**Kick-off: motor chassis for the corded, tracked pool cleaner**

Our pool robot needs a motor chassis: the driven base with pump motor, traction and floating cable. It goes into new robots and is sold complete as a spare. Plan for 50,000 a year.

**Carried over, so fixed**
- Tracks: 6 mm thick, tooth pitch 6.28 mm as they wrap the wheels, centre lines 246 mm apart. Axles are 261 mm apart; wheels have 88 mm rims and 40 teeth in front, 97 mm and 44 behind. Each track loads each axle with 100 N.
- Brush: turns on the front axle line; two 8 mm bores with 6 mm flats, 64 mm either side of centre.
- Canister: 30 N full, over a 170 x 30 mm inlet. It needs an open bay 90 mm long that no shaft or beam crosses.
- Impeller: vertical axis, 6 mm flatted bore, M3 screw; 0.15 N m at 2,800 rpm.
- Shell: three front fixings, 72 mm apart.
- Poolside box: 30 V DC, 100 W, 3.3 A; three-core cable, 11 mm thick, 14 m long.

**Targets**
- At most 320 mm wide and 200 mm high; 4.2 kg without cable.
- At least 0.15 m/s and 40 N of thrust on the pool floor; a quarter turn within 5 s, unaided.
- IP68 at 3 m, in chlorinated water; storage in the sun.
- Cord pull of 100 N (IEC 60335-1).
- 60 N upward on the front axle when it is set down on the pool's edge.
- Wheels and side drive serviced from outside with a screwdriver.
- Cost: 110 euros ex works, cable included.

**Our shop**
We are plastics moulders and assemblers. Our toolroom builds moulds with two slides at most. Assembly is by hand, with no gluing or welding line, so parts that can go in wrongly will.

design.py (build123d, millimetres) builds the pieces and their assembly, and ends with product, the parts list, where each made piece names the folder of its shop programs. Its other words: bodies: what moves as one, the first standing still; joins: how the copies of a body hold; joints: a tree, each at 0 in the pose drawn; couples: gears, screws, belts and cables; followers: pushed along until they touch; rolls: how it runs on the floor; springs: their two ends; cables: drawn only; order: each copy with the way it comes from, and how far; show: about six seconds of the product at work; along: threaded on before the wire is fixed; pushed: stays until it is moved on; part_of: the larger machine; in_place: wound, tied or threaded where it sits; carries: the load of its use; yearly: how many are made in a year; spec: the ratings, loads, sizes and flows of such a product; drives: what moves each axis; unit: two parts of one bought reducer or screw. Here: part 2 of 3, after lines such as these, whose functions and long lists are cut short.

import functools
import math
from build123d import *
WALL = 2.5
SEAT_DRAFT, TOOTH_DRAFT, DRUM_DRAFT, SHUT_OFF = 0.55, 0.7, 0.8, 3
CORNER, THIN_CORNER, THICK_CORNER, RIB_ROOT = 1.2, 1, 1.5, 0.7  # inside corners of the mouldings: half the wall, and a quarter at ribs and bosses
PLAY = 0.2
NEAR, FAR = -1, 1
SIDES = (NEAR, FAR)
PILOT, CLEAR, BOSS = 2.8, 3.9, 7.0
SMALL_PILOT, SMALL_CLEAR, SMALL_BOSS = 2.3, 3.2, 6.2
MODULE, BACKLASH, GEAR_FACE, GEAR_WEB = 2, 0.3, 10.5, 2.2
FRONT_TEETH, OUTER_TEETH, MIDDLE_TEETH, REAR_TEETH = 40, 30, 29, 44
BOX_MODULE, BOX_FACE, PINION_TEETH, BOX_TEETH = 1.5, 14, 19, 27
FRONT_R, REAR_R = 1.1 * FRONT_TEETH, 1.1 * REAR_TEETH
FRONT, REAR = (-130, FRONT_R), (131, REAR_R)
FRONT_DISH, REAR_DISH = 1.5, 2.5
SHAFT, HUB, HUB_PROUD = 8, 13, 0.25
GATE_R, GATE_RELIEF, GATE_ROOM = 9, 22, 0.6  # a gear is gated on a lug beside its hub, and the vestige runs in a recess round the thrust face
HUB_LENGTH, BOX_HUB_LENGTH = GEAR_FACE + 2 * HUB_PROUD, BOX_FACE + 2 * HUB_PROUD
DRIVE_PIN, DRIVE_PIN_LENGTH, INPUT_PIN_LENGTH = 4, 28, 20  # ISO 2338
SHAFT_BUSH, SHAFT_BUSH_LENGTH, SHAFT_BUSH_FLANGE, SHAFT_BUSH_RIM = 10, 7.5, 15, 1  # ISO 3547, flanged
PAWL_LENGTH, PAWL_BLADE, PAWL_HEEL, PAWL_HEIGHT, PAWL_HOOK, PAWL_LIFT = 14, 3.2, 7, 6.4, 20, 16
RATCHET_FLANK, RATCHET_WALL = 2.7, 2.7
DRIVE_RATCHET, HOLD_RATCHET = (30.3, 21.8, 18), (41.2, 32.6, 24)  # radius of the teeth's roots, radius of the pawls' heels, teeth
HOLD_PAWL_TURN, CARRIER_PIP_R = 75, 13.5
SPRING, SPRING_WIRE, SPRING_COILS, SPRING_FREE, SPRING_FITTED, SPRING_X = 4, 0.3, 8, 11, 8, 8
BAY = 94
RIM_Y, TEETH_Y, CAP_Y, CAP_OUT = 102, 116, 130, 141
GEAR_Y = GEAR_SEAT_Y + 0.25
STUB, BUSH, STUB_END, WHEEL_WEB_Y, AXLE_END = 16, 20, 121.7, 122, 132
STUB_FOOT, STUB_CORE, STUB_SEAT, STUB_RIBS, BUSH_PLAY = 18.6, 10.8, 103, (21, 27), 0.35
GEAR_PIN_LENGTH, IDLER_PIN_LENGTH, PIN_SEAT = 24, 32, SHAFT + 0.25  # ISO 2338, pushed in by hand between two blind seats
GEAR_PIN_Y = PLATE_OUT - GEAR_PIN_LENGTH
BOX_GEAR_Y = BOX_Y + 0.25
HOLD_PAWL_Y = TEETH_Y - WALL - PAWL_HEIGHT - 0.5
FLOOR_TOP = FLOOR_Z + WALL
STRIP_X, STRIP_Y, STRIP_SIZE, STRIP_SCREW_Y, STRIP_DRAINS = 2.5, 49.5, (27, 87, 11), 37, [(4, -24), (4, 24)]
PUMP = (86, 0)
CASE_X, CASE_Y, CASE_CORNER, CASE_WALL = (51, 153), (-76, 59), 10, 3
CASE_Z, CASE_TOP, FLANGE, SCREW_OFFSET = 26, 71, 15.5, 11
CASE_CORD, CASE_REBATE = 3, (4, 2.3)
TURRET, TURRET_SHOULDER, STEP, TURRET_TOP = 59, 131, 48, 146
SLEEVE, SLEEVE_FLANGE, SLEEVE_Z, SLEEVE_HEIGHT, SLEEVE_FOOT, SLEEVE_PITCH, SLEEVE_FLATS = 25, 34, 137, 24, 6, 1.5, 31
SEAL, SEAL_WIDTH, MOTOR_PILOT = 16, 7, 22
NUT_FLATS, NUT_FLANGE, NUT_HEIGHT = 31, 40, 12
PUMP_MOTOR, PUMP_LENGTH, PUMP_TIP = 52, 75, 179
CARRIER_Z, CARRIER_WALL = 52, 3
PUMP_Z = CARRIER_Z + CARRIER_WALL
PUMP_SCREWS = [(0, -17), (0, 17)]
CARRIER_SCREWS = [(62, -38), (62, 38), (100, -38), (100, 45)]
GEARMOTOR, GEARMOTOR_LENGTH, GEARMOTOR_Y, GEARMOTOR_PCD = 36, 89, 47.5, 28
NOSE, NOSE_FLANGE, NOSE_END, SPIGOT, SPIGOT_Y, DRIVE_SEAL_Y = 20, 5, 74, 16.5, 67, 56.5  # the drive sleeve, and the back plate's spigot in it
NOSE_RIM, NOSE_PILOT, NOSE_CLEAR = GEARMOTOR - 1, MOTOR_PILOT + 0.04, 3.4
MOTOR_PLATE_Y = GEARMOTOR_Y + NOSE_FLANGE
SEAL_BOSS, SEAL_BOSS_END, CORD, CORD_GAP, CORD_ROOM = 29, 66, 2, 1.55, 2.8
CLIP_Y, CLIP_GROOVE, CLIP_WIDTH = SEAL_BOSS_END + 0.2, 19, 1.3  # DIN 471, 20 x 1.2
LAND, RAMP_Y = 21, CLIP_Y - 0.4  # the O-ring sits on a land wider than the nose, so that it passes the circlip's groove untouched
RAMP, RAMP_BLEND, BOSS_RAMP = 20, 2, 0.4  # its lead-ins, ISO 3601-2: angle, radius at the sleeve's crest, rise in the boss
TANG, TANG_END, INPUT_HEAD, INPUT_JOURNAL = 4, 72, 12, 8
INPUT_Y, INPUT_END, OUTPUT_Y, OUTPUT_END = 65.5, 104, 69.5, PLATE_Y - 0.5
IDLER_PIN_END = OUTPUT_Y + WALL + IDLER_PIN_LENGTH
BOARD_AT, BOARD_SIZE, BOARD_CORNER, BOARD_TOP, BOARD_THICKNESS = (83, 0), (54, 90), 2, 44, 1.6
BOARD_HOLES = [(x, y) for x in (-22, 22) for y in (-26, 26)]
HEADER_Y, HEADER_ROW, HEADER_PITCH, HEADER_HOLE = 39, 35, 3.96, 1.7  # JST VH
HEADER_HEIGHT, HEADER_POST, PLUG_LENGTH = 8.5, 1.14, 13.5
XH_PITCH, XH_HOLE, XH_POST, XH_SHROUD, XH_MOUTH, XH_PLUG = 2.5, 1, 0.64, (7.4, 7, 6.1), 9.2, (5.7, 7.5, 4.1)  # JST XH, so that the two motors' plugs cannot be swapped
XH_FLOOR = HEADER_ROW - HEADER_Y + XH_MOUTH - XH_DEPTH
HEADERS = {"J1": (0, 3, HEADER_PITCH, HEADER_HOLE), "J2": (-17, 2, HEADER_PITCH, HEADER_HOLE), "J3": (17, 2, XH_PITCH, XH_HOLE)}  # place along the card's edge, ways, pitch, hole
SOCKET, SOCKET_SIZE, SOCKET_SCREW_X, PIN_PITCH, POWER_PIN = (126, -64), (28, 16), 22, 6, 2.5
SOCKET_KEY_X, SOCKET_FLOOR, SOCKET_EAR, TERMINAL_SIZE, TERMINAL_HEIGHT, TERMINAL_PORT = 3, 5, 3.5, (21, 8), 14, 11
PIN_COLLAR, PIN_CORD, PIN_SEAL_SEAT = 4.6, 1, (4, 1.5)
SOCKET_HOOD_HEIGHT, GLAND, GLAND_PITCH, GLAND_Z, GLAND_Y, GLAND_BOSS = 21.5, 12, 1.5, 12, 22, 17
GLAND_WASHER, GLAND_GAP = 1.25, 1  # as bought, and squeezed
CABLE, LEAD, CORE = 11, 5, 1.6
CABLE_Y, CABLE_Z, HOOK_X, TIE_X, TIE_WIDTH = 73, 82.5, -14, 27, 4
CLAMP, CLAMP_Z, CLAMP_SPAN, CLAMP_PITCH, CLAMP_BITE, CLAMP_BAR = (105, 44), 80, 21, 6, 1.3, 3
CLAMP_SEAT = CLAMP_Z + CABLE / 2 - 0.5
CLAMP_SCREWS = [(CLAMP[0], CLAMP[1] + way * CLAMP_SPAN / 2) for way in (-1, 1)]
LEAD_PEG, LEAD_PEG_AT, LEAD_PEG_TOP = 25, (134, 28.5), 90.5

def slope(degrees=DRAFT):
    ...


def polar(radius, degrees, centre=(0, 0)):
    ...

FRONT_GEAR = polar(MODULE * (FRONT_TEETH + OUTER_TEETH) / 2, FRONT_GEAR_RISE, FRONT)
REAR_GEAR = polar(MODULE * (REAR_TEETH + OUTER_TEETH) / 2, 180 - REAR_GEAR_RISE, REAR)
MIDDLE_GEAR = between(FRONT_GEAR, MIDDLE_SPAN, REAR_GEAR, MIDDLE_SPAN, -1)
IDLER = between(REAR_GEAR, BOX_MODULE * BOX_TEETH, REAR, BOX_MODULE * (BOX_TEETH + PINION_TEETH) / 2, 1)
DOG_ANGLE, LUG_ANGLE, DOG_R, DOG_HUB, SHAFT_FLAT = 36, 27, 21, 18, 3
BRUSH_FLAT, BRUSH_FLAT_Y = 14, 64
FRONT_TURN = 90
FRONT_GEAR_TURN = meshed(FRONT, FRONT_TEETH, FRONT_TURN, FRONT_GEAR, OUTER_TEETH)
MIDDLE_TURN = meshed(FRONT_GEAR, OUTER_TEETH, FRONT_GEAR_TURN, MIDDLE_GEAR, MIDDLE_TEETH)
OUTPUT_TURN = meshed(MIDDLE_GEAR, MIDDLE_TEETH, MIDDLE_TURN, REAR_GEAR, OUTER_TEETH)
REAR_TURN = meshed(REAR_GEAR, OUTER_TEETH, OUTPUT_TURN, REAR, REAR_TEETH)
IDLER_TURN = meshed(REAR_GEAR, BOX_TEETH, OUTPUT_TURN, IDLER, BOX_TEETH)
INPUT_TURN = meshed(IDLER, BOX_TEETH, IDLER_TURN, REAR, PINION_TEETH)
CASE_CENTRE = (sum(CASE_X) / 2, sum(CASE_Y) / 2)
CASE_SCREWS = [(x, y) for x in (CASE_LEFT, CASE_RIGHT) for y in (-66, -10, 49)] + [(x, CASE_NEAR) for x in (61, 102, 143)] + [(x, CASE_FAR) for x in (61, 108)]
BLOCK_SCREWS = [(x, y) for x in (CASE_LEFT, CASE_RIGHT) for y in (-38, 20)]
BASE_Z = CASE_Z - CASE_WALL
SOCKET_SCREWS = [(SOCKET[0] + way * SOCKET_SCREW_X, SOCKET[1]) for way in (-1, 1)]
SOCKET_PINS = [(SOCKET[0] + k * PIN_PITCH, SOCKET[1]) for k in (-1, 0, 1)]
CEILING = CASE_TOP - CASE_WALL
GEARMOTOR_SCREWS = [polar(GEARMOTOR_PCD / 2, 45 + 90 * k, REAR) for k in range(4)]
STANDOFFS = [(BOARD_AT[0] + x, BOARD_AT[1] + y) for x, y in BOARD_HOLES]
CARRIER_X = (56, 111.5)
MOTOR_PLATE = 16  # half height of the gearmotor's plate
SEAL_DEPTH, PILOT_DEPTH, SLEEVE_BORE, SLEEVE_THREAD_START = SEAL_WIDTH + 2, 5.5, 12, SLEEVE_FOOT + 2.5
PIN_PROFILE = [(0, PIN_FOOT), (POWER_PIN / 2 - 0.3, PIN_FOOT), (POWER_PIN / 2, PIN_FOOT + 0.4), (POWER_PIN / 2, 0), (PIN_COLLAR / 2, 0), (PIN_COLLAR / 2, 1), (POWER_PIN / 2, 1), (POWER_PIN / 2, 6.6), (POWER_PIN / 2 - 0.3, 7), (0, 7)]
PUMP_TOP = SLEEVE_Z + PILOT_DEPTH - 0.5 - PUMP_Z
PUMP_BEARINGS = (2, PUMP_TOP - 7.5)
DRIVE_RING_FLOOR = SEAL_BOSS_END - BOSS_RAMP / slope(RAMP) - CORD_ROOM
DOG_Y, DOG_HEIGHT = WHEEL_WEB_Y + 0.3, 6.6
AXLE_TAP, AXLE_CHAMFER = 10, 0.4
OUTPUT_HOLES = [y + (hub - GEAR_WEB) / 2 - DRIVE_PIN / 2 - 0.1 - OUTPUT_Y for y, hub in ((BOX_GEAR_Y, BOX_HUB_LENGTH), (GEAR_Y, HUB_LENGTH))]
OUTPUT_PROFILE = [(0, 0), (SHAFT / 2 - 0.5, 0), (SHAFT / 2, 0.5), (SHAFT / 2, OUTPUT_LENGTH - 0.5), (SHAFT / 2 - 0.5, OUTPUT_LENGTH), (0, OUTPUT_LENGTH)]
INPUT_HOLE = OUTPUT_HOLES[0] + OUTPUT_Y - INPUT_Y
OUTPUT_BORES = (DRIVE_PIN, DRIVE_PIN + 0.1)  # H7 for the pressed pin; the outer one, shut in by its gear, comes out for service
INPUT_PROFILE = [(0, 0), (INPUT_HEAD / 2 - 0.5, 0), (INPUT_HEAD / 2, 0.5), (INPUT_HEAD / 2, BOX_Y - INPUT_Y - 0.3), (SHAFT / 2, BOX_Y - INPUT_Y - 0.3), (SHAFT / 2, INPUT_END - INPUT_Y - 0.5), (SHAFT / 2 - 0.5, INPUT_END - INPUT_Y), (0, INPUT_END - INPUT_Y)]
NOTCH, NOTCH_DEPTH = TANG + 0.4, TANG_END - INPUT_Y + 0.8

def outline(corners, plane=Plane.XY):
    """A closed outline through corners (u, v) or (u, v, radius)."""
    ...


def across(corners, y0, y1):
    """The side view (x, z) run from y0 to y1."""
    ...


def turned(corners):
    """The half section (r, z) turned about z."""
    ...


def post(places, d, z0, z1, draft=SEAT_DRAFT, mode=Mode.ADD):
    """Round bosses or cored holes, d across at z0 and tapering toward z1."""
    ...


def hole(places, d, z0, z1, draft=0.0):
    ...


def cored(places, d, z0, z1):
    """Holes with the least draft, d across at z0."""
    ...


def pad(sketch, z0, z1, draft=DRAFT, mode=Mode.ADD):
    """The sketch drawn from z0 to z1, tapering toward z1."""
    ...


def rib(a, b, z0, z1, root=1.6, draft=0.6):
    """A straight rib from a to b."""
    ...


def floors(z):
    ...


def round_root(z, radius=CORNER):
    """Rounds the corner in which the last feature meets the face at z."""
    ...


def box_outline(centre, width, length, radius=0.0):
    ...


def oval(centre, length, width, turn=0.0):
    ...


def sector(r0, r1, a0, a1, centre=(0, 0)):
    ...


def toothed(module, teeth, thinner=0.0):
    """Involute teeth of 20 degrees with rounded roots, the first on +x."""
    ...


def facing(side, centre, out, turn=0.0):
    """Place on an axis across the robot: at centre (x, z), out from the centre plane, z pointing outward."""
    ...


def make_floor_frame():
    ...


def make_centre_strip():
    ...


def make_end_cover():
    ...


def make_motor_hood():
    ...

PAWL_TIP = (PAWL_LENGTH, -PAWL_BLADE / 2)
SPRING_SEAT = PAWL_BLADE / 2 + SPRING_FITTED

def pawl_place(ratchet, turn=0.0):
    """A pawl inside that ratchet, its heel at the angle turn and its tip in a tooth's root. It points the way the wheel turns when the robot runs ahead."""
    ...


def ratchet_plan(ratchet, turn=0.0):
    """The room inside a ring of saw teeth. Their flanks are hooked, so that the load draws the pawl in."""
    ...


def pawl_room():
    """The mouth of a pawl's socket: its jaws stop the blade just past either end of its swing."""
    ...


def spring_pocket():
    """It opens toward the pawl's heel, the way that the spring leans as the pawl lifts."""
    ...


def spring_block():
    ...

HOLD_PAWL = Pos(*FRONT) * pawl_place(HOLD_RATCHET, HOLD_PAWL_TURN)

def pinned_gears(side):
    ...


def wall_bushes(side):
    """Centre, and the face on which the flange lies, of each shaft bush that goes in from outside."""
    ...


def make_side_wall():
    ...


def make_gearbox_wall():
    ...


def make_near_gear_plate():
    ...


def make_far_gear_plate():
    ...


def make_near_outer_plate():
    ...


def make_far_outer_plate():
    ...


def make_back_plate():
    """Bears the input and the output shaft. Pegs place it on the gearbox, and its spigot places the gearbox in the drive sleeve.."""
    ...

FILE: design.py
def spur(module, teeth, face, pin=0):
    """A gear on a central web; a driven one has a slot at z = 0 for a drive pin of that length.
    Its teeth are drafted, thinnest at z = 0; mating gears lie the other way round, so that they bear on the whole face."""
    rim, hub, less = module * (teeth / 2 - 1.25) - 2, face + 2 * HUB_PROUD, face / 2 * slope(TOOTH_DRAFT)
    web = ((hub - GEAR_WEB) / 2, (hub + GEAR_WEB) / 2)
    with BuildPart() as part:
        loft([Pos(0, 0, z) * toothed(module, teeth, thinner) for z, thinner in ((HUB_PROUD, less), (HUB_PROUD + face, -less))], ruled=True)
        hole([(0, 0)], 2 * rim, 0, web[0], 1)
        hole([(0, 0)], 2 * rim, hub, web[1], 1)
        post([(0, 0)], HUB, web[0], 0)
        post([(0, 0)], HUB, web[1], hub)
        rib((0, HUB / 2 - 1), (0, GATE_R + 2), web[1], hub, GEAR_WEB)  # lug for the gate
        fillet(floors(web[1]).edges(), THIN_CORNER)
        if pin:
            pad(box_outline((0, 0), min(pin + 5.4, 2 * rim + 0.6), DRIVE_PIN + 4.8, 1), web[0], 2 * HUB_PROUD)
            if pin / 2 > HUB / 2 + 6:  # buttresses behind the slot's walls
                for x in (3 - pin / 2, pin / 2 - 3):
                    reach = math.sqrt((rim + 0.6) ** 2 - x * x)
                    rib((x, -reach), (x, reach), web[0], 3 * HUB_PROUD, 1.8)
            pad(box_outline((0, 0), pin + 0.4, DRIVE_PIN + 0.1), 0, web[0], SEAT_DRAFT, Mode.SUBTRACT)
        hole([(0, 0)], SHAFT + PLAY, 0, hub)
        for floor in floors(web[0]):
            if pin and abs(floor.center().Y) < 1:  # the slot's ends stay square for the pin
                fillet(floor.edges().filter_by(Axis.X).filter_by(lambda e: e.length > 3), THIN_CORNER)
            elif floor.area > 20:
                fillet(floor.edges(), THIN_CORNER)
    return part.part


def make_outer_gear():
    return spur(MODULE, OUTER_TEETH, GEAR_FACE, DRIVE_PIN_LENGTH)


def make_middle_gear():
    return spur(MODULE, MIDDLE_TEETH, GEAR_FACE)


def make_gearbox_gear():
    return spur(BOX_MODULE, BOX_TEETH, BOX_FACE, DRIVE_PIN_LENGTH)


def make_pinion():
    return spur(BOX_MODULE, PINION_TEETH, BOX_FACE, INPUT_PIN_LENGTH)


def drum(teeth):
    """Inside radius of a wheel's toothed drum."""
    return MODULE * (teeth / 2 - 1.25) - WALL


def wheel(radius, teeth, lugs):
    """Inner rim, toothed drum and web; z = 0 is the inner rim's outer face."""
    back, front, web, hub_end = RIM_Y - TEETH_Y, CAP_Y - TEETH_Y, WHEEL_WEB_Y - TEETH_Y, STUB_SEAT + 2.3 - TEETH_Y
    inner, hub = drum(teeth), BUSH / 2 + 2.3
    with BuildPart() as part:
        loft([toothed(MODULE, teeth), Pos(0, 0, front) * toothed(MODULE, teeth, front * slope(TOOTH_DRAFT))], ruled=True)
        hole([(0, 0)], 2 * inner, front, web, DRUM_DRAFT)
        add(turned([(inner - 0.3, 0), (radius - 0.2, 0, 0.8), (radius, back), (radius - WALL + 0.3, back), (radius - WALL - 0.1, -WALL), (inner - 0.3, -WALL)]))
        hole([(0, 0)], 2 * inner, -WALL, web - WALL, 1)
        post([(0, 0)], 2 * hub + 0.4, web - WALL, hub_end, 0.6)
        for k in range(6):
            rib(polar(hub - 1, 60 * k + 30), polar(inner + 1, 60 * k + 30), web - WALL, -WALL + 0.5)
        if lugs:
            for way in (-1, 1):
                a0, a1 = sorted((way * (DOG_ANGLE / 2 + 0.3), way * (DOG_ANGLE / 2 + LUG_ANGLE - 0.3)))
                pad(sector(DOG_R - 4, DOG_R, a0, a1), web, web + 6, 0.6)
        hole([(0, 0)], BUSH, hub_end, web, SEAT_DRAFT)
    return part.part


def make_front_wheel():
    return wheel(FRONT_R, FRONT_TEETH, True)


def make_ratchet_wheel():
    """The near front wheel. One ratchet stands on the web, for the drive pawls, and one lies in the rim, for the holding pawl"""
    back, web = RIM_Y - TEETH_Y, WHEEL_WEB_Y - TEETH_Y
    top, turn = web + PAWL_HEIGHT + 0.6, HOLD_PAWL_TURN - FRONT_TURN
    with BuildPart() as rings:
        post([(0, 0)], 2 * (DRIVE_RATCHET[0] + RATCHET_WALL), web, top)
        pad(ratchet_plan(DRIVE_RATCHET), web, top, -SEAT_DRAFT, Mode.SUBTRACT)
        post([(0, 0)], 2 * FRONT_R - WALL, -WALL, back, 0)
        pad(ratchet_plan(HOLD_RATCHET, turn), -WALL, back, -SEAT_DRAFT, Mode.SUBTRACT)
    with BuildPart() as part:
        add(wheel(FRONT_R, FRONT_TEETH, False))
        add(rings.part)
    return part.part


def make_rear_wheel():
    return wheel(REAR_R, REAR_TEETH, False)


def cap(radius, teeth, dish):
    """Outer rim and dished face, with the spigot that is pressed into the drum; z = 0 is the rim's inner edge."""
    top, floor, spigot, well = CAP_OUT - CAP_Y, AXLE_END - 0.3 - CAP_Y, drum(teeth) + 0.05, 7.5
    bore = (SHAFT + 2 * PLAY) / 2
    with BuildPart() as part:
        add(turned([(bore, floor), (well - 0.2, floor), (well, top + 0.5, 1), (14, top + 0.5, 6), (22, top - dish, 12), (radius - 7, top, 12), (radius - 0.25, top, 2.5), (radius, 0), (radius - 2.2, 0), (radius - 2.6, top - WALL),
                    (spigot + 2.4, top - WALL - 0.1), (spigot + 2.2, 0), (spigot, 0), (spigot - 4.4 * slope(DRUM_DRAFT), -4.4), (spigot - 0.6, -5), (spigot - 1.4, -5), (spigot - 1.5, 0), (spigot - 1.7, top - WALL - 0.4),
                    (22, top - dish - WALL, 14), (13.6, top + 0.5 - WALL, 3), (well + 2.3, top + 0.5 - WALL), (well + 2, floor - WALL), (bore, floor - WALL)]))
    return part.part


def make_front_cap():
    with BuildPart() as part:
        add(cap(FRONT_R, FRONT_TEETH, FRONT_DISH))
        # this ring keeps the drive pawls and their springs in the carrier
        r, root, edge = DRIVE_RATCHET[1], CAP_OUT - CAP_Y - FRONT_DISH - 1, DOG_Y + DOG_HEIGHT + 0.3 - CAP_Y
        add(turned([(r - 0.75, root), (r - 0.55, edge), (r + 0.55, edge), (r + 0.75, root)]))
    return part.part


def make_rear_cap():
    return cap(REAR_R, REAR_TEETH, REAR_DISH)


def make_wheel_bush():
    bore, outside, length = (STUB + BUSH_PLAY) / 2, BUSH / 2 + 0.05, STUB_END - STUB_SEAT - 0.5
    less = lambda z: z * slope(SEAT_DRAFT)
    with BuildPart() as part:
        add(turned([(bore + 0.3, 0), (outside + 2.5, 0), (outside + 2.5, 2), (outside, 2), (outside - less(length - 2.6), length - 0.6), (outside - 0.7, length), (bore - less(length), length), (bore - less(0.6), 0.6)]))
    return part.part


def dog_plan():
    with BuildSketch() as sketch:
        Circle(DOG_HUB / 2)
        add(sector(DOG_HUB / 2 - 2, DOG_R, -DOG_ANGLE / 2, DOG_ANGLE / 2))
        fillet([v for v in sketch.vertices() if abs(v.Y) > 1], 0.6)
    return sketch.sketch


def dog_bore():
    with BuildSketch() as sketch:
        Circle(SHAFT / 2 + 0.06)
        Rectangle(2 * SHAFT_FLAT + 0.12, 2 * SHAFT, mode=Mode.INTERSECT)
    return sketch.sketch


def make_dog():
    """Sits on the cross shaft's two flats, between the far front wheel's lugs.."""
    with BuildPart() as part:
        pad(dog_plan(), 0, DOG_HEIGHT, 0)
        pad(dog_bore(), 0, DOG_HEIGHT, 0, Mode.SUBTRACT)
    return part.part


def pawl_carrier_plan():
    pawl = pawl_place(DRIVE_RATCHET)
    with BuildSketch() as arm:
        with Locations(pawl):
            Circle(PAWL_HEEL / 2 + 1.8)
        add(pawl * spring_block())
        corner = (pawl * Pos(SPRING_X + 3, SPRING_SEAT + 1.9)).position
        add(outline([(0, -5), (DRIVE_RATCHET[1], -5), (DRIVE_RATCHET[1], 3), (corner.X + 2, corner.Y), (corner.X, corner.Y), (0, 7)]))
        with Locations(pawl):
            Circle(PAWL_HEEL / 2 + 0.1, mode=Mode.SUBTRACT)
        add([pawl * pawl_room(), pawl * spring_pocket()], mode=Mode.SUBTRACT)
    with BuildSketch() as sketch:
        Circle(DOG_HUB / 2)
        add([arm.sketch, Rot(0, 0, 180) * arm.sketch])
    return sketch.sketch


def make_pawl_carrier():
    """Sits on the cross shaft's two flats."""
    with BuildPart() as part:
        pad(pawl_carrier_plan(), 0, DOG_HEIGHT, 0)
        post([(way * CARRIER_PIP_R, 0) for way in (-1, 1)], 4, DOG_HEIGHT, DOG_HEIGHT + 1.5, 10)  # the wrong way up, it stands on these pips and the cap will not close
        pad(dog_bore(), 0, DOG_HEIGHT, 0, Mode.SUBTRACT)
    return part.part


def make_pawl():
    """A round heel, a blade, and a peg for its spring.."""
    half = PAWL_BLADE / 2
    with BuildPart() as part:
        with BuildSketch():
            Circle(PAWL_HEEL / 2)
            add(outline([(0, -half), (*PAWL_TIP, 0.4), (PAWL_LENGTH - PAWL_BLADE * slope(PAWL_HOOK), half), (0, half)]))
            Circle(1.25, mode=Mode.SUBTRACT)
        extrude(amount=PAWL_HEIGHT)
        with Locations(Location((SPRING_X, 0, PAWL_HEIGHT / 2), (-90, 0, 0))):
            post([(0, 0)], SPRING - 2 * SPRING_WIRE - 0.1, 0, half + 2, 3)
    return part.part


def make_pawl_spring():
    with BuildPart() as part:
        post([(0, 0)], SPRING, 0, SPRING_FITTED, 0)
        hole([(0, 0)], SPRING - 2 * SPRING_WIRE, 0, SPRING_FITTED)
    return part.part


def make_cross_shaft():
    """Flats at its ends take the dog and the pawl carrier."""
    with BuildPart() as part:
        Cylinder(SHAFT / 2, 2 * AXLE_END)
        chamfer(part.edges().filter_by(GeomType.CIRCLE), AXLE_CHAMFER)
        for way in (-1, 1):
            for x in (-SHAFT_FLAT - 2, SHAFT_FLAT + 2):
                pad(box_outline((x, 0), 4, 10), way * DOG_Y, way * AXLE_END, 0, Mode.SUBTRACT)
                pad(box_outline((x, 0), 4, 10), way * (BRUSH_FLAT_Y - BRUSH_FLAT / 2), way * (BRUSH_FLAT_Y + BRUSH_FLAT / 2), 0, Mode.SUBTRACT)
            hole([(0, 0)], 4, way * AXLE_END, way * (AXLE_END - AXLE_TAP))
            hole([(0, 0)], 3.3, way * AXLE_END, way * (AXLE_END - AXLE_TAP - 2))
    return part.part


def cross_hole(z, d):
    with Locations((0, 0, z)):
        Cylinder(d / 2, 2 * SHAFT, rotation=(0, 90, 0), mode=Mode.SUBTRACT)


def make_output_shaft():
    with BuildPart() as part:
        add(turned(OUTPUT_PROFILE))
        for z, d in zip(OUTPUT_HOLES, OUTPUT_BORES):
            cross_hole(z, d)
    return part.part


def make_input_shaft():
    """Its notch takes the gearmotor's tang.."""
    with BuildPart() as part:
        add(turned(INPUT_PROFILE))
        pad(box_outline((0, 0), 2 * INPUT_HEAD, NOTCH), 0, NOTCH_DEPTH, 0, Mode.SUBTRACT)
        cross_hole(INPUT_HOLE, DRIVE_PIN)
    return part.part




def case_plan(more):
    """Outline at that distance outside the case's mouth."""
    return box_outline(CASE_CENTRE, CASE_X[1] - CASE_X[0] + 2 * more, CASE_Y[1] - CASE_Y[0] + 2 * more, CASE_CORNER + more)


def turret(inset):
    r, step = TURRET / 2 - inset, STEP / 2 - inset
    return turned([(0, CEILING - 1), (r + (TURRET_SHOULDER - CEILING) * slope(1.05), CEILING - 1), (r, TURRET_SHOULDER + 4 - inset, 6 - inset), (step + 0.3, TURRET_SHOULDER + 7 - 1.1 * inset), (step, TURRET_TOP - inset, 3.5 - inset), (0, TURRET_TOP - inset)])


def case_room():
    with BuildPart() as part:
        pad(case_plan(0), CASE_Z, CEILING)
        fillet(part.edges().group_by(Axis.Z)[-1], 1.5)
        with Locations((*PUMP, 0)):
            add(turret(CASE_WALL))
        fillet(part.edges().filter_by(GeomType.CIRCLE).filter_by(lambda e: abs(e.center().Z - CEILING) < 0.001 and e.radius > TURRET / 4), THICK_CORNER + CASE_WALL)
    return part.part


def make_motor_case():
    rebate, depth = CASE_REBATE
    with BuildPart() as part:
        pad(case_plan(CASE_WALL), CASE_Z, CASE_TOP)
        fillet(part.edges().group_by(Axis.Z)[-1], 4)
        with Locations((*PUMP, 0)):
            add(turret(0))
        round_root(CASE_TOP, THICK_CORNER)
        pad(case_plan(rebate + WALL), CASE_Z, CASE_Z + depth + WALL, 2)
        fillet(floors(CASE_Z + depth + WALL)[0].inner_wires()[0].edges(), CORNER)
        pad(case_plan(FLANGE), CASE_Z, CASE_Z + CASE_WALL, 0)
        fillet(floors(CASE_Z + CASE_WALL)[0].inner_wires()[0].edges(), THIN_CORNER)
        with Locations(facing(FAR, REAR, 0)):
            post([(0, 0)], SEAL_BOSS, CASE_Y[1] + 1, SEAL_BOSS_END)
        fillet([e for e in edges(Select.LAST) if e.geom_type != GeomType.LINE and e.center().Y < SEAL_BOSS_END - 1], THICK_CORNER)
        pad(oval(SOCKET, *SOCKET_SIZE), CASE_TOP, CASE_TOP + 4.5, SEAT_DRAFT)
        pad(oval(SOCKET, SOCKET_SIZE[0] - 4, SOCKET_SIZE[1] - 4), CASE_TOP + 4.5, CASE_TOP, mode=Mode.SUBTRACT)
        add(case_room(), mode=Mode.SUBTRACT)
        pad(case_plan(rebate), CASE_Z, CASE_Z + depth, 0, Mode.SUBTRACT)
        hole(CASE_SCREWS + BLOCK_SCREWS, CLEAR, CASE_Z, CASE_Z + CASE_WALL)
        # above and below the pins, a rib stops the terminal body's key if it is offered the wrong way round
        key, floor = SOCKET[0] - SOCKET_KEY_X, CASE_TOP - SOCKET_FLOOR
        rib((key, SOCKET[1] + 4.4), (key, SOCKET[1] + 7), CASE_TOP, CASE_TOP + 4.3, 2)
        rib((key, SOCKET[1] - 4.4), (key, SOCKET[1] - 7), CEILING, floor - 3.5, 2)
        pad(oval(SOCKET, 2 * PIN_PITCH + 5.4, 5.4), CEILING, floor)
        # cord grip: a ribbed cradle between two bosses, and the peg for the thin lead
        with BuildPart(mode=Mode.PRIVATE) as cradle:
            for k in (-1, 0, 1):
                rib((CLAMP[0] + k * CLAMP_PITCH, CLAMP[1] - CLAMP_SPAN / 2 + 1), (CLAMP[0] + k * CLAMP_PITCH, CLAMP[1] + CLAMP_SPAN / 2 - 1), CASE_TOP, CLAMP_Z - 1, 2.2)
            with Locations((*CLAMP, CLAMP_Z)):
                Cylinder(CABLE / 2 - CLAMP_BITE, 4 * CLAMP_PITCH, rotation=(0, 90, 0), mode=Mode.SUBTRACT)
        add(cradle.part)
        post(CLAMP_SCREWS, BOSS + 0.6, CASE_TOP - 1, CLAMP_SEAT)
        cored(CLAMP_SCREWS, PILOT, CLAMP_SEAT, CASE_TOP + 1)
        post([LEAD_PEG_AT], LEAD_PEG, CASE_TOP, LEAD_PEG_TOP)
        round_root(CASE_TOP)
        hole([LEAD_PEG_AT], LEAD_PEG - 4.4, LEAD_PEG_TOP, CASE_TOP, 0.6)
        round_root(CASE_TOP)
        pad(box_outline((LEAD_PEG_AT[0], LEAD_PEG_AT[1] - LEAD_PEG / 2), 3, 8), LEAD_PEG_TOP, CASE_TOP, mode=Mode.SUBTRACT)  # drain
        # bosses for the carrier, and blind ones for the socket hood
        post(CARRIER_SCREWS, BOSS + 0.4, CEILING, PUMP_Z)
        round_root(CEILING, THIN_CORNER)
        cored(CARRIER_SCREWS, PILOT, PUMP_Z, CEILING)
        post(SOCKET_SCREWS, SMALL_BOSS + 0.4, CEILING, CASE_TOP - 9.5)
        cored(SOCKET_SCREWS, SMALL_PILOT, CASE_TOP, CASE_TOP - 7.7)
        hole(SOCKET_PINS, POWER_PIN - 0.02, CASE_TOP, floor)
        hole(SOCKET_PINS, PIN_SEAL_SEAT[0], CASE_TOP, CASE_TOP - PIN_SEAL_SEAT[1])
        # seat of the sleeve and its O-ring; four ribs hold the sleeve by its flats
        for way in (-1, 1):
            for y in (-5, 5):
                rib((PUMP[0] + way * (SLEEVE_FLATS / 2 + 0.05), y), (PUMP[0] + way * (STEP / 2 - 2), y), SLEEVE_Z + SLEEVE_FOOT + 0.5, SLEEVE_Z + 1, 2.6, 2)
        hole([PUMP], SLEEVE + 0.3, TURRET_TOP, TURRET_TOP - 4)
        hole([PUMP], SLEEVE + 5.2, TURRET_TOP - 4, SLEEVE_Z + SLEEVE_FOOT + 1.5)
        # seat of the drive sleeve and its O-ring
        with Locations(facing(FAR, REAR, 0)):
            hole([(0, 0)], LAND + 0.1, SEAL_BOSS_END, CASE_Y[1] - 2)
            hole([(0, 0)], LAND + 2 * CORD_GAP, SEAL_BOSS_END, DRIVE_RING_FLOOR)
            hole([(0, 0)], LAND + 2 * (CORD_GAP + BOSS_RAMP), SEAL_BOSS_END, DRIVE_RING_FLOOR + CORD_ROOM / 2, RAMP)
    return part.part


def make_case_base():
    with BuildPart() as part:
        pad(case_plan(FLANGE), BASE_Z, CASE_Z, 0)
        with BuildPart(mode=Mode.PRIVATE) as lip:
            pad(case_plan(-0.2), CASE_Z, CASE_Z + 4, 2)
            pad(case_plan(-1.8), CASE_Z + 4, CASE_Z, 2, Mode.SUBTRACT)
        add(lip.part)
        for y in (-62, -24, 8, 42):
            rib((CASE_X[0] - 4, y), (CASE_X[1] + 4, y), BASE_Z, FLOOR_TOP + 1.5, 2.2)
        for x in (70, 102, 134):
            rib((x, CASE_Y[0] - 2), (x, CASE_Y[1] + 4), BASE_Z, FLOOR_TOP + 2, 2.2)
        with BuildPart(mode=Mode.PRIVATE) as ring:  # under the seal: keeps the plate flat between the screws
            pad(case_plan(2.3), BASE_Z, FLOOR_TOP + 2.5)
            pad(case_plan(0.3), FLOOR_TOP + 2.5, BASE_Z, mode=Mode.SUBTRACT)
        add(ring.part)
        rib((REAR[0] - 8, -25), (REAR[0] + 8, -25), CASE_Z, REAR[1] - GEARMOTOR / 2 - 0.8, 2.2)  # catches the gearmotor's tail in a fall
        post(CASE_SCREWS, BOSS + 0.2, BASE_Z, FLOOR_TOP + 1)
        cored(CASE_SCREWS, PILOT, CASE_Z, FLOOR_TOP + 1)
        hole(BLOCK_SCREWS, CLEAR, CASE_Z, BASE_Z)
    return part.part

def make_motor_carrier():
    face, low, high = (MOTOR_PLATE_Y, MOTOR_PLATE_Y + CARRIER_WALL), REAR[1] - MOTOR_PLATE, REAR[1] + MOTOR_PLATE
    with BuildPart() as part:
        pad(outline([(CARRIER_X[0], -44, 4), (CARRIER_X[1], -44, 4), (CARRIER_X[1], face[1]), (CARRIER_X[0] + 8, face[1]), (CARRIER_X[0], 44)]), CARRIER_Z, PUMP_Z, 0)
        add(across([(CARRIER_X[1] - 14, CARRIER_Z), (CARRIER_X[1] + 3, low, 3), (REAR[0] + 17, low, 5), (REAR[0] + 17, high, 5), (CARRIER_X[1] + 3, high, 3), (CARRIER_X[1] - 6, PUMP_Z), (CARRIER_X[1] - 14, PUMP_Z)], *face))
        post(STANDOFFS, SMALL_BOSS + 0.2, CARRIER_Z, BOARD_TOP)
        cored(STANDOFFS, SMALL_PILOT, BOARD_TOP, PUMP_Z)
        hole(CARRIER_SCREWS, CLEAR, CARRIER_Z, PUMP_Z)
        hole([(PUMP[0] + x, PUMP[1] + y) for x, y in PUMP_SCREWS], 4.5, CARRIER_Z, PUMP_Z)
        hole([PUMP], 16, CARRIER_Z, PUMP_Z)
        with Locations(facing(FAR, REAR, 0)):
            hole([(0, 0)], LAND + 0.6, *face)
        with Locations(*[facing(FAR, c, 0) for c in GEARMOTOR_SCREWS]):
            hole([(0, 0)], 3.2, *face)
    return part.part


def make_seal_sleeve():
    top, r, foot = SLEEVE_HEIGHT, SLEEVE / 2, SLEEVE_FOOT
    with BuildPart() as part:
        add(turned([(MOTOR_PILOT / 2 + 0.5, 0), (SLEEVE_FLANGE / 2 - 0.5, 0), (SLEEVE_FLANGE / 2, 0.5), (SLEEVE_FLANGE / 2, foot), (r, foot), (r, top - 1), (r - 1, top), (SEAL / 2 + 0.5, top), (SEAL / 2, top - 0.5),
                    (SEAL / 2, top - SEAL_DEPTH), (SLEEVE_BORE / 2, top - SEAL_DEPTH), (SLEEVE_BORE / 2, PILOT_DEPTH), (MOTOR_PILOT / 2, PILOT_DEPTH), (MOTOR_PILOT / 2, 0.5)]))
        for way in (-1, 1):
            pad(box_outline((way * (SLEEVE_FLATS / 2 + 2), 0), 4, SLEEVE_FLANGE), 0, foot, 0, Mode.SUBTRACT)
    return part.part


def make_drive_sleeve():
    """Sits on the gearmotor's pilot, and centres on its shaft the lip seal (ISO 6194, 8 x 16 x 7) and the gearbox's spigot. It leads the motor's heat to the water.."""
    r, flange, pilot = NOSE / 2, NOSE_RIM / 2, NOSE_PILOT / 2
    top, clip, step, floor = (y - GEARMOTOR_Y for y in (NOSE_END, CLIP_Y, SPIGOT_Y - 1, DRIVE_SEAL_Y))
    land, foot = LAND / 2, RAMP_Y - GEARMOTOR_Y
    crest = foot - (land - r) / slope(RAMP)
    with BuildPart() as part:
        add(turned([(pilot + 0.5, 0), (flange - 0.5, 0), (flange, 0.5), (flange, NOSE_FLANGE), (land, NOSE_FLANGE), (land, crest, RAMP_BLEND), (r, foot),
                    (r, clip), (CLIP_GROOVE / 2, clip), (CLIP_GROOVE / 2, clip + CLIP_WIDTH), (r, clip + CLIP_WIDTH), (r, top - 1.5), (r - 0.6, top),
                    (SPIGOT / 2 + 0.5, top), (SPIGOT / 2, top - 0.5), (SPIGOT / 2, step), (SEAL / 2, step - 1), (SEAL / 2, floor), (SLEEVE_BORE / 2, floor), (SLEEVE_BORE / 2, NOSE_FLANGE / 2), (pilot, NOSE_FLANGE / 2), (pilot, 0.5)]))
        hole([polar(GEARMOTOR_PCD / 2, 45 + 90 * k) for k in range(4)], NOSE_CLEAR, 0, NOSE_FLANGE)
    return part.part


def make_cable_clamp():
    """Its two teeth press the floating cable between the cradle's ribs.."""
    length, width = CLAMP_SPAN + 9, 2 * CLAMP_PITCH + 3
    with BuildPart() as part:
        pad(box_outline((0, 0), width, length, 3), 0, CLAMP_BAR)
        for way in (-1, 1):
            rib((way * CLAMP_PITCH / 2, -CABLE / 2), (way * CLAMP_PITCH / 2, CABLE / 2), 0, -1.8, 2.2, 15)
            rib((way * (CLAMP_PITCH - 0.5), 3 - length / 2), (way * (CLAMP_PITCH - 0.5), length / 2 - 3), CLAMP_BAR, 2 * CLAMP_BAR, 2.2, 2)
        hole([(0, -CLAMP_SPAN / 2), (0, CLAMP_SPAN / 2)], CLEAR, 0, CLAMP_BAR)
    return part.part


def make_turret_nut():
    """M25 x 1.5."""
    with BuildPart() as part:
        with BuildSketch() as flats:
            RegularPolygon(NUT_FLATS / 2, 6, major_radius=False)
            fillet(flats.vertices(), 8)
        extrude(amount=NUT_HEIGHT, taper=1)
        fillet(part.edges().group_by(Axis.Z)[-1], 1.2)
        post([(0, 0)], NUT_FLANGE, 0, 2.5, 3)
        hole([(0, 0)], SLEEVE, 0, NUT_HEIGHT)
    return part.part


def socket_room():
    with BuildPart() as part:
        pad(oval((0, 0), SOCKET_SIZE[0] + 0.4, SOCKET_SIZE[1] + 0.4), 0, SOCKET_HOOD_HEIGHT - 2.2)
    return part.part


def make_socket_hood():
    """Its skirt squeezes the O-ring against the socket's wall, so that the screws carry none of the seal's force."""
    length, width = SOCKET_SIZE
    seat = 2 * CORD_GAP
    with BuildPart() as part:
        pad(oval((0, 0), length + 5.4, width + 5.4), 0, SOCKET_HOOD_HEIGHT)
        fillet(part.edges().group_by(Axis.Z)[-1], 2)
        pad(oval((0, 0), length + seat + 5.6, width + seat + 5.6), 0, CORD_ROOM + 3.2)
        pad(oval((0, 0), 2 * SOCKET_SCREW_X + 8, 9), 0, SOCKET_EAR)
        with Locations(facing(FAR, (0, GLAND_Z), 0)):
            post([(0, 0)], GLAND_BOSS, width / 2 - 2, GLAND_Y)
        add(socket_room(), mode=Mode.SUBTRACT)
        rib((-7, 0), (7, 0), SOCKET_HOOD_HEIGHT - 1, TERMINAL_HEIGHT + 1.4)  # keeps the terminal body on its pins
        pad(oval((0, 0), length + seat, width + seat), 0, CORD_ROOM, 0, Mode.SUBTRACT)
        pad(oval((0, 0), length + seat + 0.6, width + seat + 0.6), 0, 0.6, 30, Mode.SUBTRACT)
        hole([(-SOCKET_SCREW_X, 0), (SOCKET_SCREW_X, 0)], SMALL_CLEAR, 0, SOCKET_EAR)
        with Locations(facing(FAR, (0, GLAND_Z), 0)):
            hole([(0, 0)], GLAND, GLAND_Y, width / 2 - 3)  # M12 x 1.5
    return part.part


def make_power_pin():
    """Smooth under its collar, where the O-ring seals, and knurled below that, where it is pressed into the case.."""
    with BuildPart() as part:
        add(turned(PIN_PROFILE))
    return part.part


def header_pin(ref, k):
    x, ways, pitch, _ = HEADERS[ref]
    return x + header_posts(ways, pitch)[k]


def make_control_card():
    with BuildPart() as part:
        pad(box_outline((0, 0), *BOARD_SIZE, BOARD_CORNER), 0, BOARD_THICKNESS, 0)
        hole(BOARD_HOLES, SMALL_CLEAR, 0, BOARD_THICKNESS)
        for ref, (_, ways, _, d) in HEADERS.items():
            hole([(header_pin(ref, k), HEADER_ROW) for k in range(ways)], d, 0, BOARD_THICKNESS)
    return part.part


# ---------------------------------------------------------------- bought parts


def make_pump_motor():
    """Can with its magnets and end shields."""
    r, top = PUMP_MOTOR / 2, PUMP_LENGTH
    with BuildPart() as part:
        add(turned([(0, 0), (r, 0), (r, top, 3), (MOTOR_PILOT / 2 - 0.02, top), (MOTOR_PILOT / 2 - 0.02, PUMP_TOP), (5, PUMP_TOP), (5, PUMP_TOP - 1.5), (9.5, PUMP_TOP - 1.5), (9.5, top - 2), (r - 2, top - 2), (r - 2, top - 8),
                    (18, top - 8), (18, 27), (r - 2, 27), (r - 2, 9), (9.5, 9), (9.5, 2), (7, 2), (7, 1), (0, 1)]))
        hole(PUMP_SCREWS, 4, 0, 7)
        for x in (-4, 4):
            with Locations((x, -r + 1, 5)):
                Box(2.8, 6, 0.8, align=(Align.CENTER, Align.MAX, Align.CENTER))
    return part.part


def make_pump_rotor():
    """Shaft, commutator and wound armature; the impeller goes on the flatted 6 mm end."""
    tip = PUMP_TIP - PUMP_Z
    with BuildPart() as part:
        add(turned([(0, 2), (4, 2), (4, 8), (5, 8), (5, 10), (8, 10), (8, 21), (15, 23), (15, 28), (17.5, 28), (17.5, 66), (15, 66), (13, 71), (5, 71), (5, PUMP_BEARINGS[1]), (4, PUMP_BEARINGS[1]), (4, tip - 16), (3, tip - 15), (3, tip - 0.4), (2.6, tip), (0, tip)]))
        pad(box_outline((3.5, 0), 2, 8), tip - 12, tip, 0, Mode.SUBTRACT)
        hole([(0, 0)], 2.5, tip, tip - 9)
    return part.part


def make_pump_bearing():
    with BuildPart() as part:
        add(turned([(4.02, 0), (9.5, 0), (9.5, 6), (4.02, 6)]))
    return part.part


def make_gearmotor():
    """Planetary head, can and magnets; z = 0 is the mounting face."""
    r, back = GEARMOTOR / 2, -GEARMOTOR_LENGTH
    with BuildPart() as part:
        add(turned([(4.03, 2), (MOTOR_PILOT / 2, 2), (MOTOR_PILOT / 2, 0), (r, 0), (r, -32), (r - 0.3, -32), (r - 0.3, back, 1.5), (0, back), (0, back + 1), (1.62, back + 1), (1.62, back + 5), (r - 1.5, back + 5), (r - 1.5, back + 16), (12, back + 16),
                    (12, -38), (1.62, -38), (1.62, -31), (15, -31), (15, -8), (4.03, -8)]))
        hole([polar(GEARMOTOR_PCD / 2, 45 + 90 * k) for k in range(4)], 3, 0, -6)
        for x in (-12, 12):
            with Locations((x, 0, back)):
                Box(0.8, 2.8, 4, align=(Align.CENTER, Align.CENTER, Align.MAX))
    return part.part


def make_gearmotor_rotor():
    back = -GEARMOTOR_LENGTH
    with BuildPart() as part:
        add(turned([(0, back + 1.2), (1.6, back + 1.2), (1.6, back + 6), (4.5, back + 6), (4.5, back + 13), (10, back + 15), (11.5, back + 18), (11.5, -43), (9, -39), (1.6, -39), (1.6, -30.5), (3, -30.5), (3, -25), (0, -25)]))
    return part.part


def make_gearmotor_output():
    """Planet stages and the shaft with its tang, whose chisel point finds the notch."""
    tip = TANG_END - GEARMOTOR_Y
    with BuildPart() as part:
        add(turned([(0, -24.5), (3.3, -24.5), (3.3, -30.5), (14.5, -30.5), (14.5, -8.2), (4, -8.2), (4, tip - 0.5), (3.5, tip), (0, tip)]))
        for way in (-1, 1):
            root = INPUT_Y - 0.4 - GEARMOTOR_Y
            flat = outline([(way * y, z) for y, z in ((SHAFT / 2 + 0.5, root - 1.2), (TANG / 2, root), (TANG / 2, tip - 1.5), (TANG / 2 - 1, tip), (SHAFT / 2 + 0.5, tip))], Plane.YZ)
            extrude(flat, SHAFT, both=True, mode=Mode.SUBTRACT)
    return part.part


def make_lip_seal():
    r, lip = SEAL / 2 + 0.15, SHAFT / 2 - 0.15
    with BuildPart() as part:
        add(turned([(lip, 0), (r, 0), (r, SEAL_WIDTH), (r - 1.3, SEAL_WIDTH), (r - 1.3, 1.6), (lip + 1.7, 1.6), (lip + 1.7, SEAL_WIDTH - 1), (lip + 0.5, SEAL_WIDTH - 1), (lip, SEAL_WIDTH - 2), (lip + 0.6, 2), (lip, 0.6)]))
    return part.part


def make_shaft_bush():
    """Bears a steel shaft in a side wall."""
    bore, outside, length = SHAFT / 2 + 0.05, SHAFT_BUSH / 2 + 0.04, SHAFT_BUSH_LENGTH
    with BuildPart() as part:
        add(turned([(bore + 0.4, 0), (SHAFT_BUSH_FLANGE / 2, 0), (SHAFT_BUSH_FLANGE / 2, SHAFT_BUSH_RIM), (outside, SHAFT_BUSH_RIM), (outside, length - 0.6), (outside - 0.3, length), (bore, length), (bore, 0.4)]))
    return part.part


def cord_ring(plan, cord):
    path = plan.faces()[0].outer_wire()
    with BuildPart() as part:
        with BuildSketch(Plane(path @ 0, z_dir=path % 0)):
            Circle(cord / 2)
        sweep(path=path)
    return part.part


def make_case_seal():
    return cord_ring(case_plan(CASE_CORD / 2 - 0.3), CASE_CORD)


def make_socket_seal():
    return cord_ring(oval((0, 0), SOCKET_SIZE[0] + CORD_GAP, SOCKET_SIZE[1] + CORD_GAP), CORD)


def make_sleeve_seal():
    with BuildPart() as part:
        Torus(SLEEVE / 2 + 1, 1)
    return part.part


def make_drive_seal():
    with BuildPart() as part:
        Torus((LAND + CORD_GAP) / 2, CORD / 2)
    return part.part


def make_pin_seal():
    with BuildPart() as part:
        Torus((POWER_PIN + PIN_SEAL_SEAT[0]) / 4, PIN_CORD / 2)
    return part.part


def make_gland_seal():
    with BuildPart() as part:
        post([(0, 0)], GLAND + 4, 0, GLAND_WASHER, 0)
        hole([(0, 0)], GLAND, 0, GLAND_WASHER)
    return part.part


def make_sleeve_clip():
    r = CLIP_GROOVE / 2 - 0.1
    with BuildPart() as part:
        with BuildSketch():
            add(sector(r, r + 2.6, 4, 356))
            with Locations(polar(r + 2, 14), polar(r + 2, -14)):
                Circle(2)
                Circle(1, mode=Mode.SUBTRACT)
        extrude(amount=CLIP_WIDTH - 0.1)
    return part.part


def make_terminal_body():
    """Its flag contacts take the wires from the side."""
    with BuildPart() as part:
        pad(oval((0, 0), *TERMINAL_SIZE), 0, TERMINAL_HEIGHT, 0)
        hole([(k * PIN_PITCH, 0) for k in (-1, 0, 1)], POWER_PIN - 0.04, 0, 7)
        with Locations(*[facing(FAR, (k * PIN_PITCH, TERMINAL_PORT), 0) for k in (-1, 0, 1)]):
            hole([(0, 0)], CORE + 0.8, 0, TERMINAL_SIZE[1])
        rib((SOCKET_KEY_X, -3.5), (SOCKET_KEY_X, -5.2), 0, 10, 1.5, 0)
    return part.part


def make_gland():
    with BuildPart() as part:
        add(turned([(LEAD / 2 + 1, -8), (6, -8), (6, 0), (8.3, 0), (8.3, 1), (6, 1), (6, 5.5), (7.5, 5.5), (7.5, 17), (6, 22), (LEAD / 2, 22), (LEAD / 2, 10), (LEAD / 2 + 1, 10)]))
        for z0, z1 in ((0, 3.5), (7, 16)):
            with BuildSketch(Plane.XY.offset(z0)):
                RegularPolygon(7.5, 6, major_radius=False)
                Circle(5, mode=Mode.SUBTRACT)
            extrude(amount=z1 - z0)
    return part.part


def header_posts(ways, pitch=HEADER_PITCH):
    return [(k - (ways - 1) / 2) * pitch for k in range(ways)]


def header(ways):
    """JST VH, side entry: a wafer with bent posts."""
    row = HEADER_ROW - HEADER_Y
    with BuildPart() as part:
        pad(box_outline((0, -0.5), ways * HEADER_PITCH - 0.06, 3), 0, HEADER_HEIGHT, 0)
        for x in header_posts(ways):
            pad(box_outline((x, row), HEADER_POST, HEADER_POST), -3.4, HEADER_HEIGHT / 2 + 0.8, 0)
            with Locations(facing(FAR, (x, HEADER_HEIGHT / 2), 0)):
                post([(0, 0)], HEADER_POST - 0.02, row, 8.7, 0)
    return part.part


def wire_plug(ways):
    with BuildPart() as part:
        pad(box_outline((0, 1 + PLUG_LENGTH / 2), ways * HEADER_PITCH - 0.06, PLUG_LENGTH), 0.5, HEADER_HEIGHT, 0)
        with Locations(*[facing(FAR, (x, HEADER_HEIGHT / 2), 0) for x in header_posts(ways)]):
            hole([(0, 0)], HEADER_POST - 0.06, 1, 9.5)
    return part.part


def make_drive_header():
    """JST XH, side entry: a shroud with two bent posts."""
    row, (width, length, height), (plug_width, _, plug_height) = HEADER_ROW - HEADER_Y, XH_SHROUD, XH_PLUG
    with BuildPart() as part:
        pad(box_outline((0, row + XH_MOUTH - length / 2), width, length), 0, height, 0)
        pad(box_outline((0, XH_FLOOR + length / 2), plug_width + 0.2, length), (height - plug_height) / 2 - 0.1, (height + plug_height) / 2 + 0.1, 0, Mode.SUBTRACT)
        for x in header_posts(2, XH_PITCH):
            pad(box_outline((x, row), XH_POST, XH_POST), -3.4, height / 2 + 0.5, 0)
            with Locations(facing(FAR, (x, height / 2), 0)):
                post([(0, 0)], XH_POST - 0.02, row, XH_FLOOR + 4, 0)
    return part.part


def make_drive_plug():
    (width, length, height), middle = XH_PLUG, XH_SHROUD[2] / 2
    with BuildPart() as part:
        pad(box_outline((0, XH_FLOOR + length / 2), width, length), middle - height / 2, middle + height / 2, 0)
        with Locations(*[facing(FAR, (x, middle), 0) for x in header_posts(2, XH_PITCH)]):
            hole([(0, 0)], XH_POST - 0.06, XH_FLOOR, XH_FLOOR + 4.8)
    return part.part


def make_cable_tie():
    with BuildPart() as part:
        add(turned([(CABLE / 2, -TIE_WIDTH / 2), (CABLE / 2 + 1.2, -TIE_WIDTH / 2), (CABLE / 2 + 1.2, TIE_WIDTH / 2), (CABLE / 2, TIE_WIDTH / 2)]))
        with Locations((CABLE / 2 + 0.5, 0, 0)):
            Box(4.5, 5, TIE_WIDTH, align=(Align.MIN, Align.CENTER, Align.CENTER))
    return part.part


def make_cable_sleeve():
    with BuildPart() as part:
        add(turned([(CABLE / 2, 0), (CABLE / 2 + 0.8, 0), (CABLE / 2 + 0.8, 34), (CABLE / 2, 34)]))
    return part.part


def make_poolside_plug():
    """Cable nut, fluted hood and ribbed locking ring."""
    with BuildPart() as part:
        add(turned([(CABLE / 2, 0), (10, 0, 2), (11, 12), (10.5, 12), (10.5, 14), (11.5, 14), (12.5, 43), (13.5, 45), (13.5, 64, 2), (11, 64), (11, 53), (0, 53), (0, 12), (CABLE / 2, 12)]))
        with PolarLocations(13.2, 18):
            post([(0, 0)], 2, 46, 61, 0)
        with PolarLocations(11.3, 6):
            post([(0, 0)], 2.6, 16, 42, 0)
        with PolarLocations(5, 3):
            post([(0, 0)], 2.5, 53, 61, 0)
    return part.part


def pan_screw(d, length, head, height, point):
    with BuildPart() as part:
        add(turned([(0, -length), (0.1 * d if point else 0.38 * d, -length), (d / 2, (0.8 if point else 0.12) * d - length), (d / 2, 0), (head / 2, 0), (head / 2, 0.55 * height), (0.33 * head, height), (0, height)]))
        with Locations((0, 0, height)):
            Box(0.55 * head, 0.12 * head, height, mode=Mode.SUBTRACT)
            Box(0.12 * head, 0.55 * head, height, mode=Mode.SUBTRACT)
    return part.part


def dowel(d, length):
    with BuildPart() as part:
        post([(0, 0)], d, 0, length, 0)
        chamfer(part.edges().filter_by(GeomType.CIRCLE), d / 10)
    return part.part


def make_washer():
    with BuildPart() as part:
        add(turned([(2.15, 0), (6, 0), (6, 1), (2.15, 1)]))
    return part.part


# ---------------------------------------------------------------- places


def at(x, y, z, turn=0.0):
    return Location((x, y, z), (0, 0, turn))


def below(x, y, z):
    """For a screw that goes in from underneath."""
    return Location((x, y, z), (180, 0, 0))


def along(point, way):
    return Plane(point, z_dir=way).location


def inward(side, centre, out, turn=0.0):
    """As facing, with z pointing to the centre plane."""
    return facing(-side, centre, -out, turn)


def cross_pin(centre, out, turn, length):
    return facing(FAR, centre, out, turn) * Location((-length / 2, 0, 0), (0, 90, 0))


SIDE_ON = Plane.XZ.location
CARD = below(*BOARD_AT, BOARD_TOP)
GLAND_AT = (SOCKET[0], SOCKET[1] + GLAND_Y + GLAND_GAP, CASE_TOP + GLAND_Z)
PLUG_AT, PLUG_WAY = (90, -195, 8.6), (0.62, 0.67, 0.41)
LEAD_START = (CLAMP[0] + 11, CLAMP[1], CLAMP_Z)
SLEEVE_AT = (4, -218.3, 6.6)
LOOP_TIE_AT, LOOP_TIE_WAY = (-58, 74, 97), (-0.85, 0.14, 0.5)
PAWLS = [*[facing(NEAR, FRONT, DOG_Y, FRONT_TURN) * pawl_place(DRIVE_RATCHET, turn) for turn in (0, 180)], SIDE_ON * Pos(0, 0, HOLD_PAWL_Y) * HOLD_PAWL]
ON_PAWL = Location((SPRING_X, PAWL_BLADE / 2, PAWL_HEIGHT / 2), (-90, 0, 0))
DRIVE_PIN_YS = [OUTPUT_Y + z for z in OUTPUT_HOLES]


def header_place(ref):
    return CARD * at(HEADERS[ref][0], HEADER_Y, BOARD_THICKNESS)


if __name__ == "__main__":
    centre_strip, outer_gear, middle_gear, gearbox_gear = make_centre_strip(), make_outer_gear(), make_middle_gear(), make_gearbox_gear()
    rear_wheel, front_cap, rear_cap, bush, shaft_bush = make_rear_wheel(), make_front_cap(), make_rear_cap(), make_wheel_bush(), make_shaft_bush()
    pawl, pawl_spring, power_pin, pin_seal, terminal_body = make_pawl(), make_pawl_spring(), make_power_pin(), make_pin_seal(), make_terminal_body()
    lip_seal, pump_bearing, tie, washer = make_lip_seal(), make_pump_bearing(), make_cable_tie(), make_washer()
    gear_pin, idler_pin, drive_pin = dowel(SHAFT, GEAR_PIN_LENGTH), dowel(SHAFT, IDLER_PIN_LENGTH), dowel(DRIVE_PIN, DRIVE_PIN_LENGTH)
    screw, small_screw = pan_screw(3.5, 13, 6.6, 2.9, True), pan_screw(2.9, 9.5, 5.5, 2.4, True)
    long_screw = pan_screw(3.5, 16, 6.6, 2.9, True)
    m4_screw, m3_screw = pan_screw(4, 8, 8, 3.1, False), pan_screw(3, 12, 5.6, 2.4, False)
    assembly = Compound(children=[
        at(0, 0, 0) * make_floor_frame(),  # Floor frame-1
        *[at(STRIP_X, side * STRIP_Y, FLOOR_TOP) * centre_strip for side in SIDES],  # Centre strip
        at(0, 0, 0) * make_end_cover(),  # End cover-1
        at(0, 0, 0) * make_motor_hood(),  # Motor hood-1
        SIDE_ON * make_side_wall(),  # Side wall-1
        SIDE_ON * make_gearbox_wall(),  # Gearbox wall-1
        SIDE_ON * make_back_plate(),  # Back plate-1
        SIDE_ON * make_near_gear_plate(),  # Near gear plate-1
        SIDE_ON * make_far_gear_plate(),  # Far gear plate-1
        SIDE_ON * make_near_outer_plate(),  # Near outer plate-1
        SIDE_ON * make_far_outer_plate(),  # Far outer plate-1
        *[facing(side, c, GEAR_Y, turn) * outer_gear for side in SIDES for c, turn in ((FRONT_GEAR, FRONT_GEAR_TURN), (REAR_GEAR, OUTPUT_TURN))],  # Outer gear
        *[inward(side, MIDDLE_GEAR, GEAR_Y + HUB_LENGTH, MIDDLE_TURN) * middle_gear for side in SIDES],  # Middle gear
        *[facing(side, c, GEAR_PIN_Y) * gear_pin for side in SIDES for c in pinned_gears(side)],  # Gear pin
        facing(NEAR, FRONT, TEETH_Y, FRONT_TURN) * make_ratchet_wheel(),  # Ratchet wheel-1
        facing(FAR, FRONT, TEETH_Y, FRONT_TURN) * make_front_wheel(),  # Front wheel-1
        *[facing(side, REAR, TEETH_Y, REAR_TURN) * rear_wheel for side in SIDES],  # Rear wheel
        *[facing(side, FRONT, CAP_Y) * front_cap for side in SIDES],  # Front cap
        *[facing(side, REAR, CAP_Y) * rear_cap for side in SIDES],  # Rear cap
        *[facing(side, c, STUB_SEAT + 0.3) * bush for side in SIDES for c in (FRONT, REAR)],  # Wheel bush
        *[facing(side, c, AXLE_END) * washer for side in SIDES for c in (FRONT, REAR)],  # Wheel washer
        *[facing(side, FRONT, AXLE_END + 1) * m4_screw for side in SIDES],  # Axle screw
        *[facing(side, REAR, AXLE_END + 1) * screw for side in SIDES],  # Stub screw
        facing(FAR, FRONT, DOG_Y, FRONT_TURN) * make_dog(),  # Dog-1
        facing(NEAR, FRONT, DOG_Y, FRONT_TURN) * make_pawl_carrier(),  # Pawl carrier-1
        *[place * pawl for place in PAWLS],  # Pawl
        *[place * ON_PAWL * pawl_spring for place in PAWLS],  # Pawl spring
        *[inward(side, c, seat + SHAFT_BUSH_RIM) * shaft_bush for side in SIDES for c, seat in wall_bushes(side)],  # Shaft bush
        facing(FAR, REAR, BAY - SHAFT_BUSH_RIM) * shaft_bush,  # Shaft bush-4
        facing(FAR, FRONT, 0, FRONT_TURN) * make_cross_shaft(),  # Cross shaft-1
        facing(FAR, REAR_GEAR, OUTPUT_Y, OUTPUT_TURN) * make_output_shaft(),  # Output shaft-1
        facing(FAR, REAR, INPUT_Y, INPUT_TURN) * make_input_shaft(),  # Input shaft-1
        facing(FAR, REAR, BOX_GEAR_Y, INPUT_TURN) * make_pinion(),  # Pinion-1
        inward(FAR, IDLER, BOX_GEAR_Y + BOX_HUB_LENGTH, IDLER_TURN) * gearbox_gear,  # Gearbox gear-1
        facing(FAR, REAR_GEAR, BOX_GEAR_Y, OUTPUT_TURN) * gearbox_gear,  # Gearbox gear-2
        facing(FAR, IDLER, IDLER_PIN_END - IDLER_PIN_LENGTH) * idler_pin,  # Idler pin-1
        cross_pin(REAR, INPUT_Y + INPUT_HOLE, INPUT_TURN, INPUT_PIN_LENGTH) * dowel(DRIVE_PIN, INPUT_PIN_LENGTH),  # Input pin-1
        *[cross_pin(REAR_GEAR, y, OUTPUT_TURN, DRIVE_PIN_LENGTH) * drive_pin for y in DRIVE_PIN_YS],  # Drive pin
        at(0, 0, 0) * make_motor_case(),  # Motor case-1
        at(0, 0, 0) * make_case_base(),  # Case base-1
        at(0, 0, CASE_Z + CASE_REBATE[1] / 2) * make_case_seal(),  # Case seal-1
        at(0, 0, 0) * make_motor_carrier(),  # Motor carrier-1
        at(*PUMP, SLEEVE_Z) * make_seal_sleeve(),  # Seal sleeve-1
        at(*PUMP, SLEEVE_Z + SLEEVE_FOOT + 0.75) * make_sleeve_seal(),  # Sleeve seal-1
        at(*PUMP, TURRET_TOP, 15) * make_turret_nut(),  # Turret nut-1
        at(*PUMP, SLEEVE_Z + SLEEVE_HEIGHT - SEAL_DEPTH) * lip_seal,  # Lip seal-1
        facing(FAR, REAR, DRIVE_SEAL_Y) * lip_seal,  # Lip seal-2
        facing(FAR, REAR, GEARMOTOR_Y) * make_drive_sleeve(),  # Drive sleeve-1
        facing(FAR, REAR, DRIVE_RING_FLOOR + CORD_ROOM / 2) * make_drive_seal(),  # Drive seal-1
        facing(FAR, REAR, CLIP_Y + 0.05, 90) * make_sleeve_clip(),  # Sleeve clip-1
        at(*PUMP, PUMP_Z) * make_pump_motor(),  # Pump motor-1
        at(*PUMP, PUMP_Z) * make_pump_rotor(),  # Pump rotor-1
        *[at(*PUMP, PUMP_Z + z) * pump_bearing for z in PUMP_BEARINGS],  # Pump bearing
        facing(FAR, REAR, GEARMOTOR_Y) * make_gearmotor(),  # Gearmotor-1
        facing(FAR, REAR, GEARMOTOR_Y) * make_gearmotor_rotor(),  # Gearmotor rotor-1
        facing(FAR, REAR, GEARMOTOR_Y, INPUT_TURN) * make_gearmotor_output(),  # Gearmotor output-1
        CARD * make_control_card(),  # Control card-1
        header_place("J1") * header(3),  # Supply header-1
        header_place("J1") * wire_plug(3),  # Supply plug-1
        header_place("J2") * header(2),  # Motor header-1
        header_place("J2") * wire_plug(2),  # Motor plug-1
        header_place("J3") * make_drive_header(),  # Drive header-1
        header_place("J3") * make_drive_plug(),  # Drive plug-1
        *[at(x, y, CASE_TOP) * power_pin for x, y in SOCKET_PINS],  # Power pin
        *[at(x, y, CASE_TOP - PIN_SEAL_SEAT[1] / 2) * pin_seal for x, y in SOCKET_PINS],  # Pin seal
        at(*SOCKET, CASE_TOP + 1) * terminal_body,  # Terminal body-1
        below(*SOCKET, CASE_TOP - SOCKET_FLOOR) * terminal_body,  # Terminal body-2
        at(*SOCKET, CASE_TOP + CORD_ROOM / 2) * make_socket_seal(),  # Socket seal-1
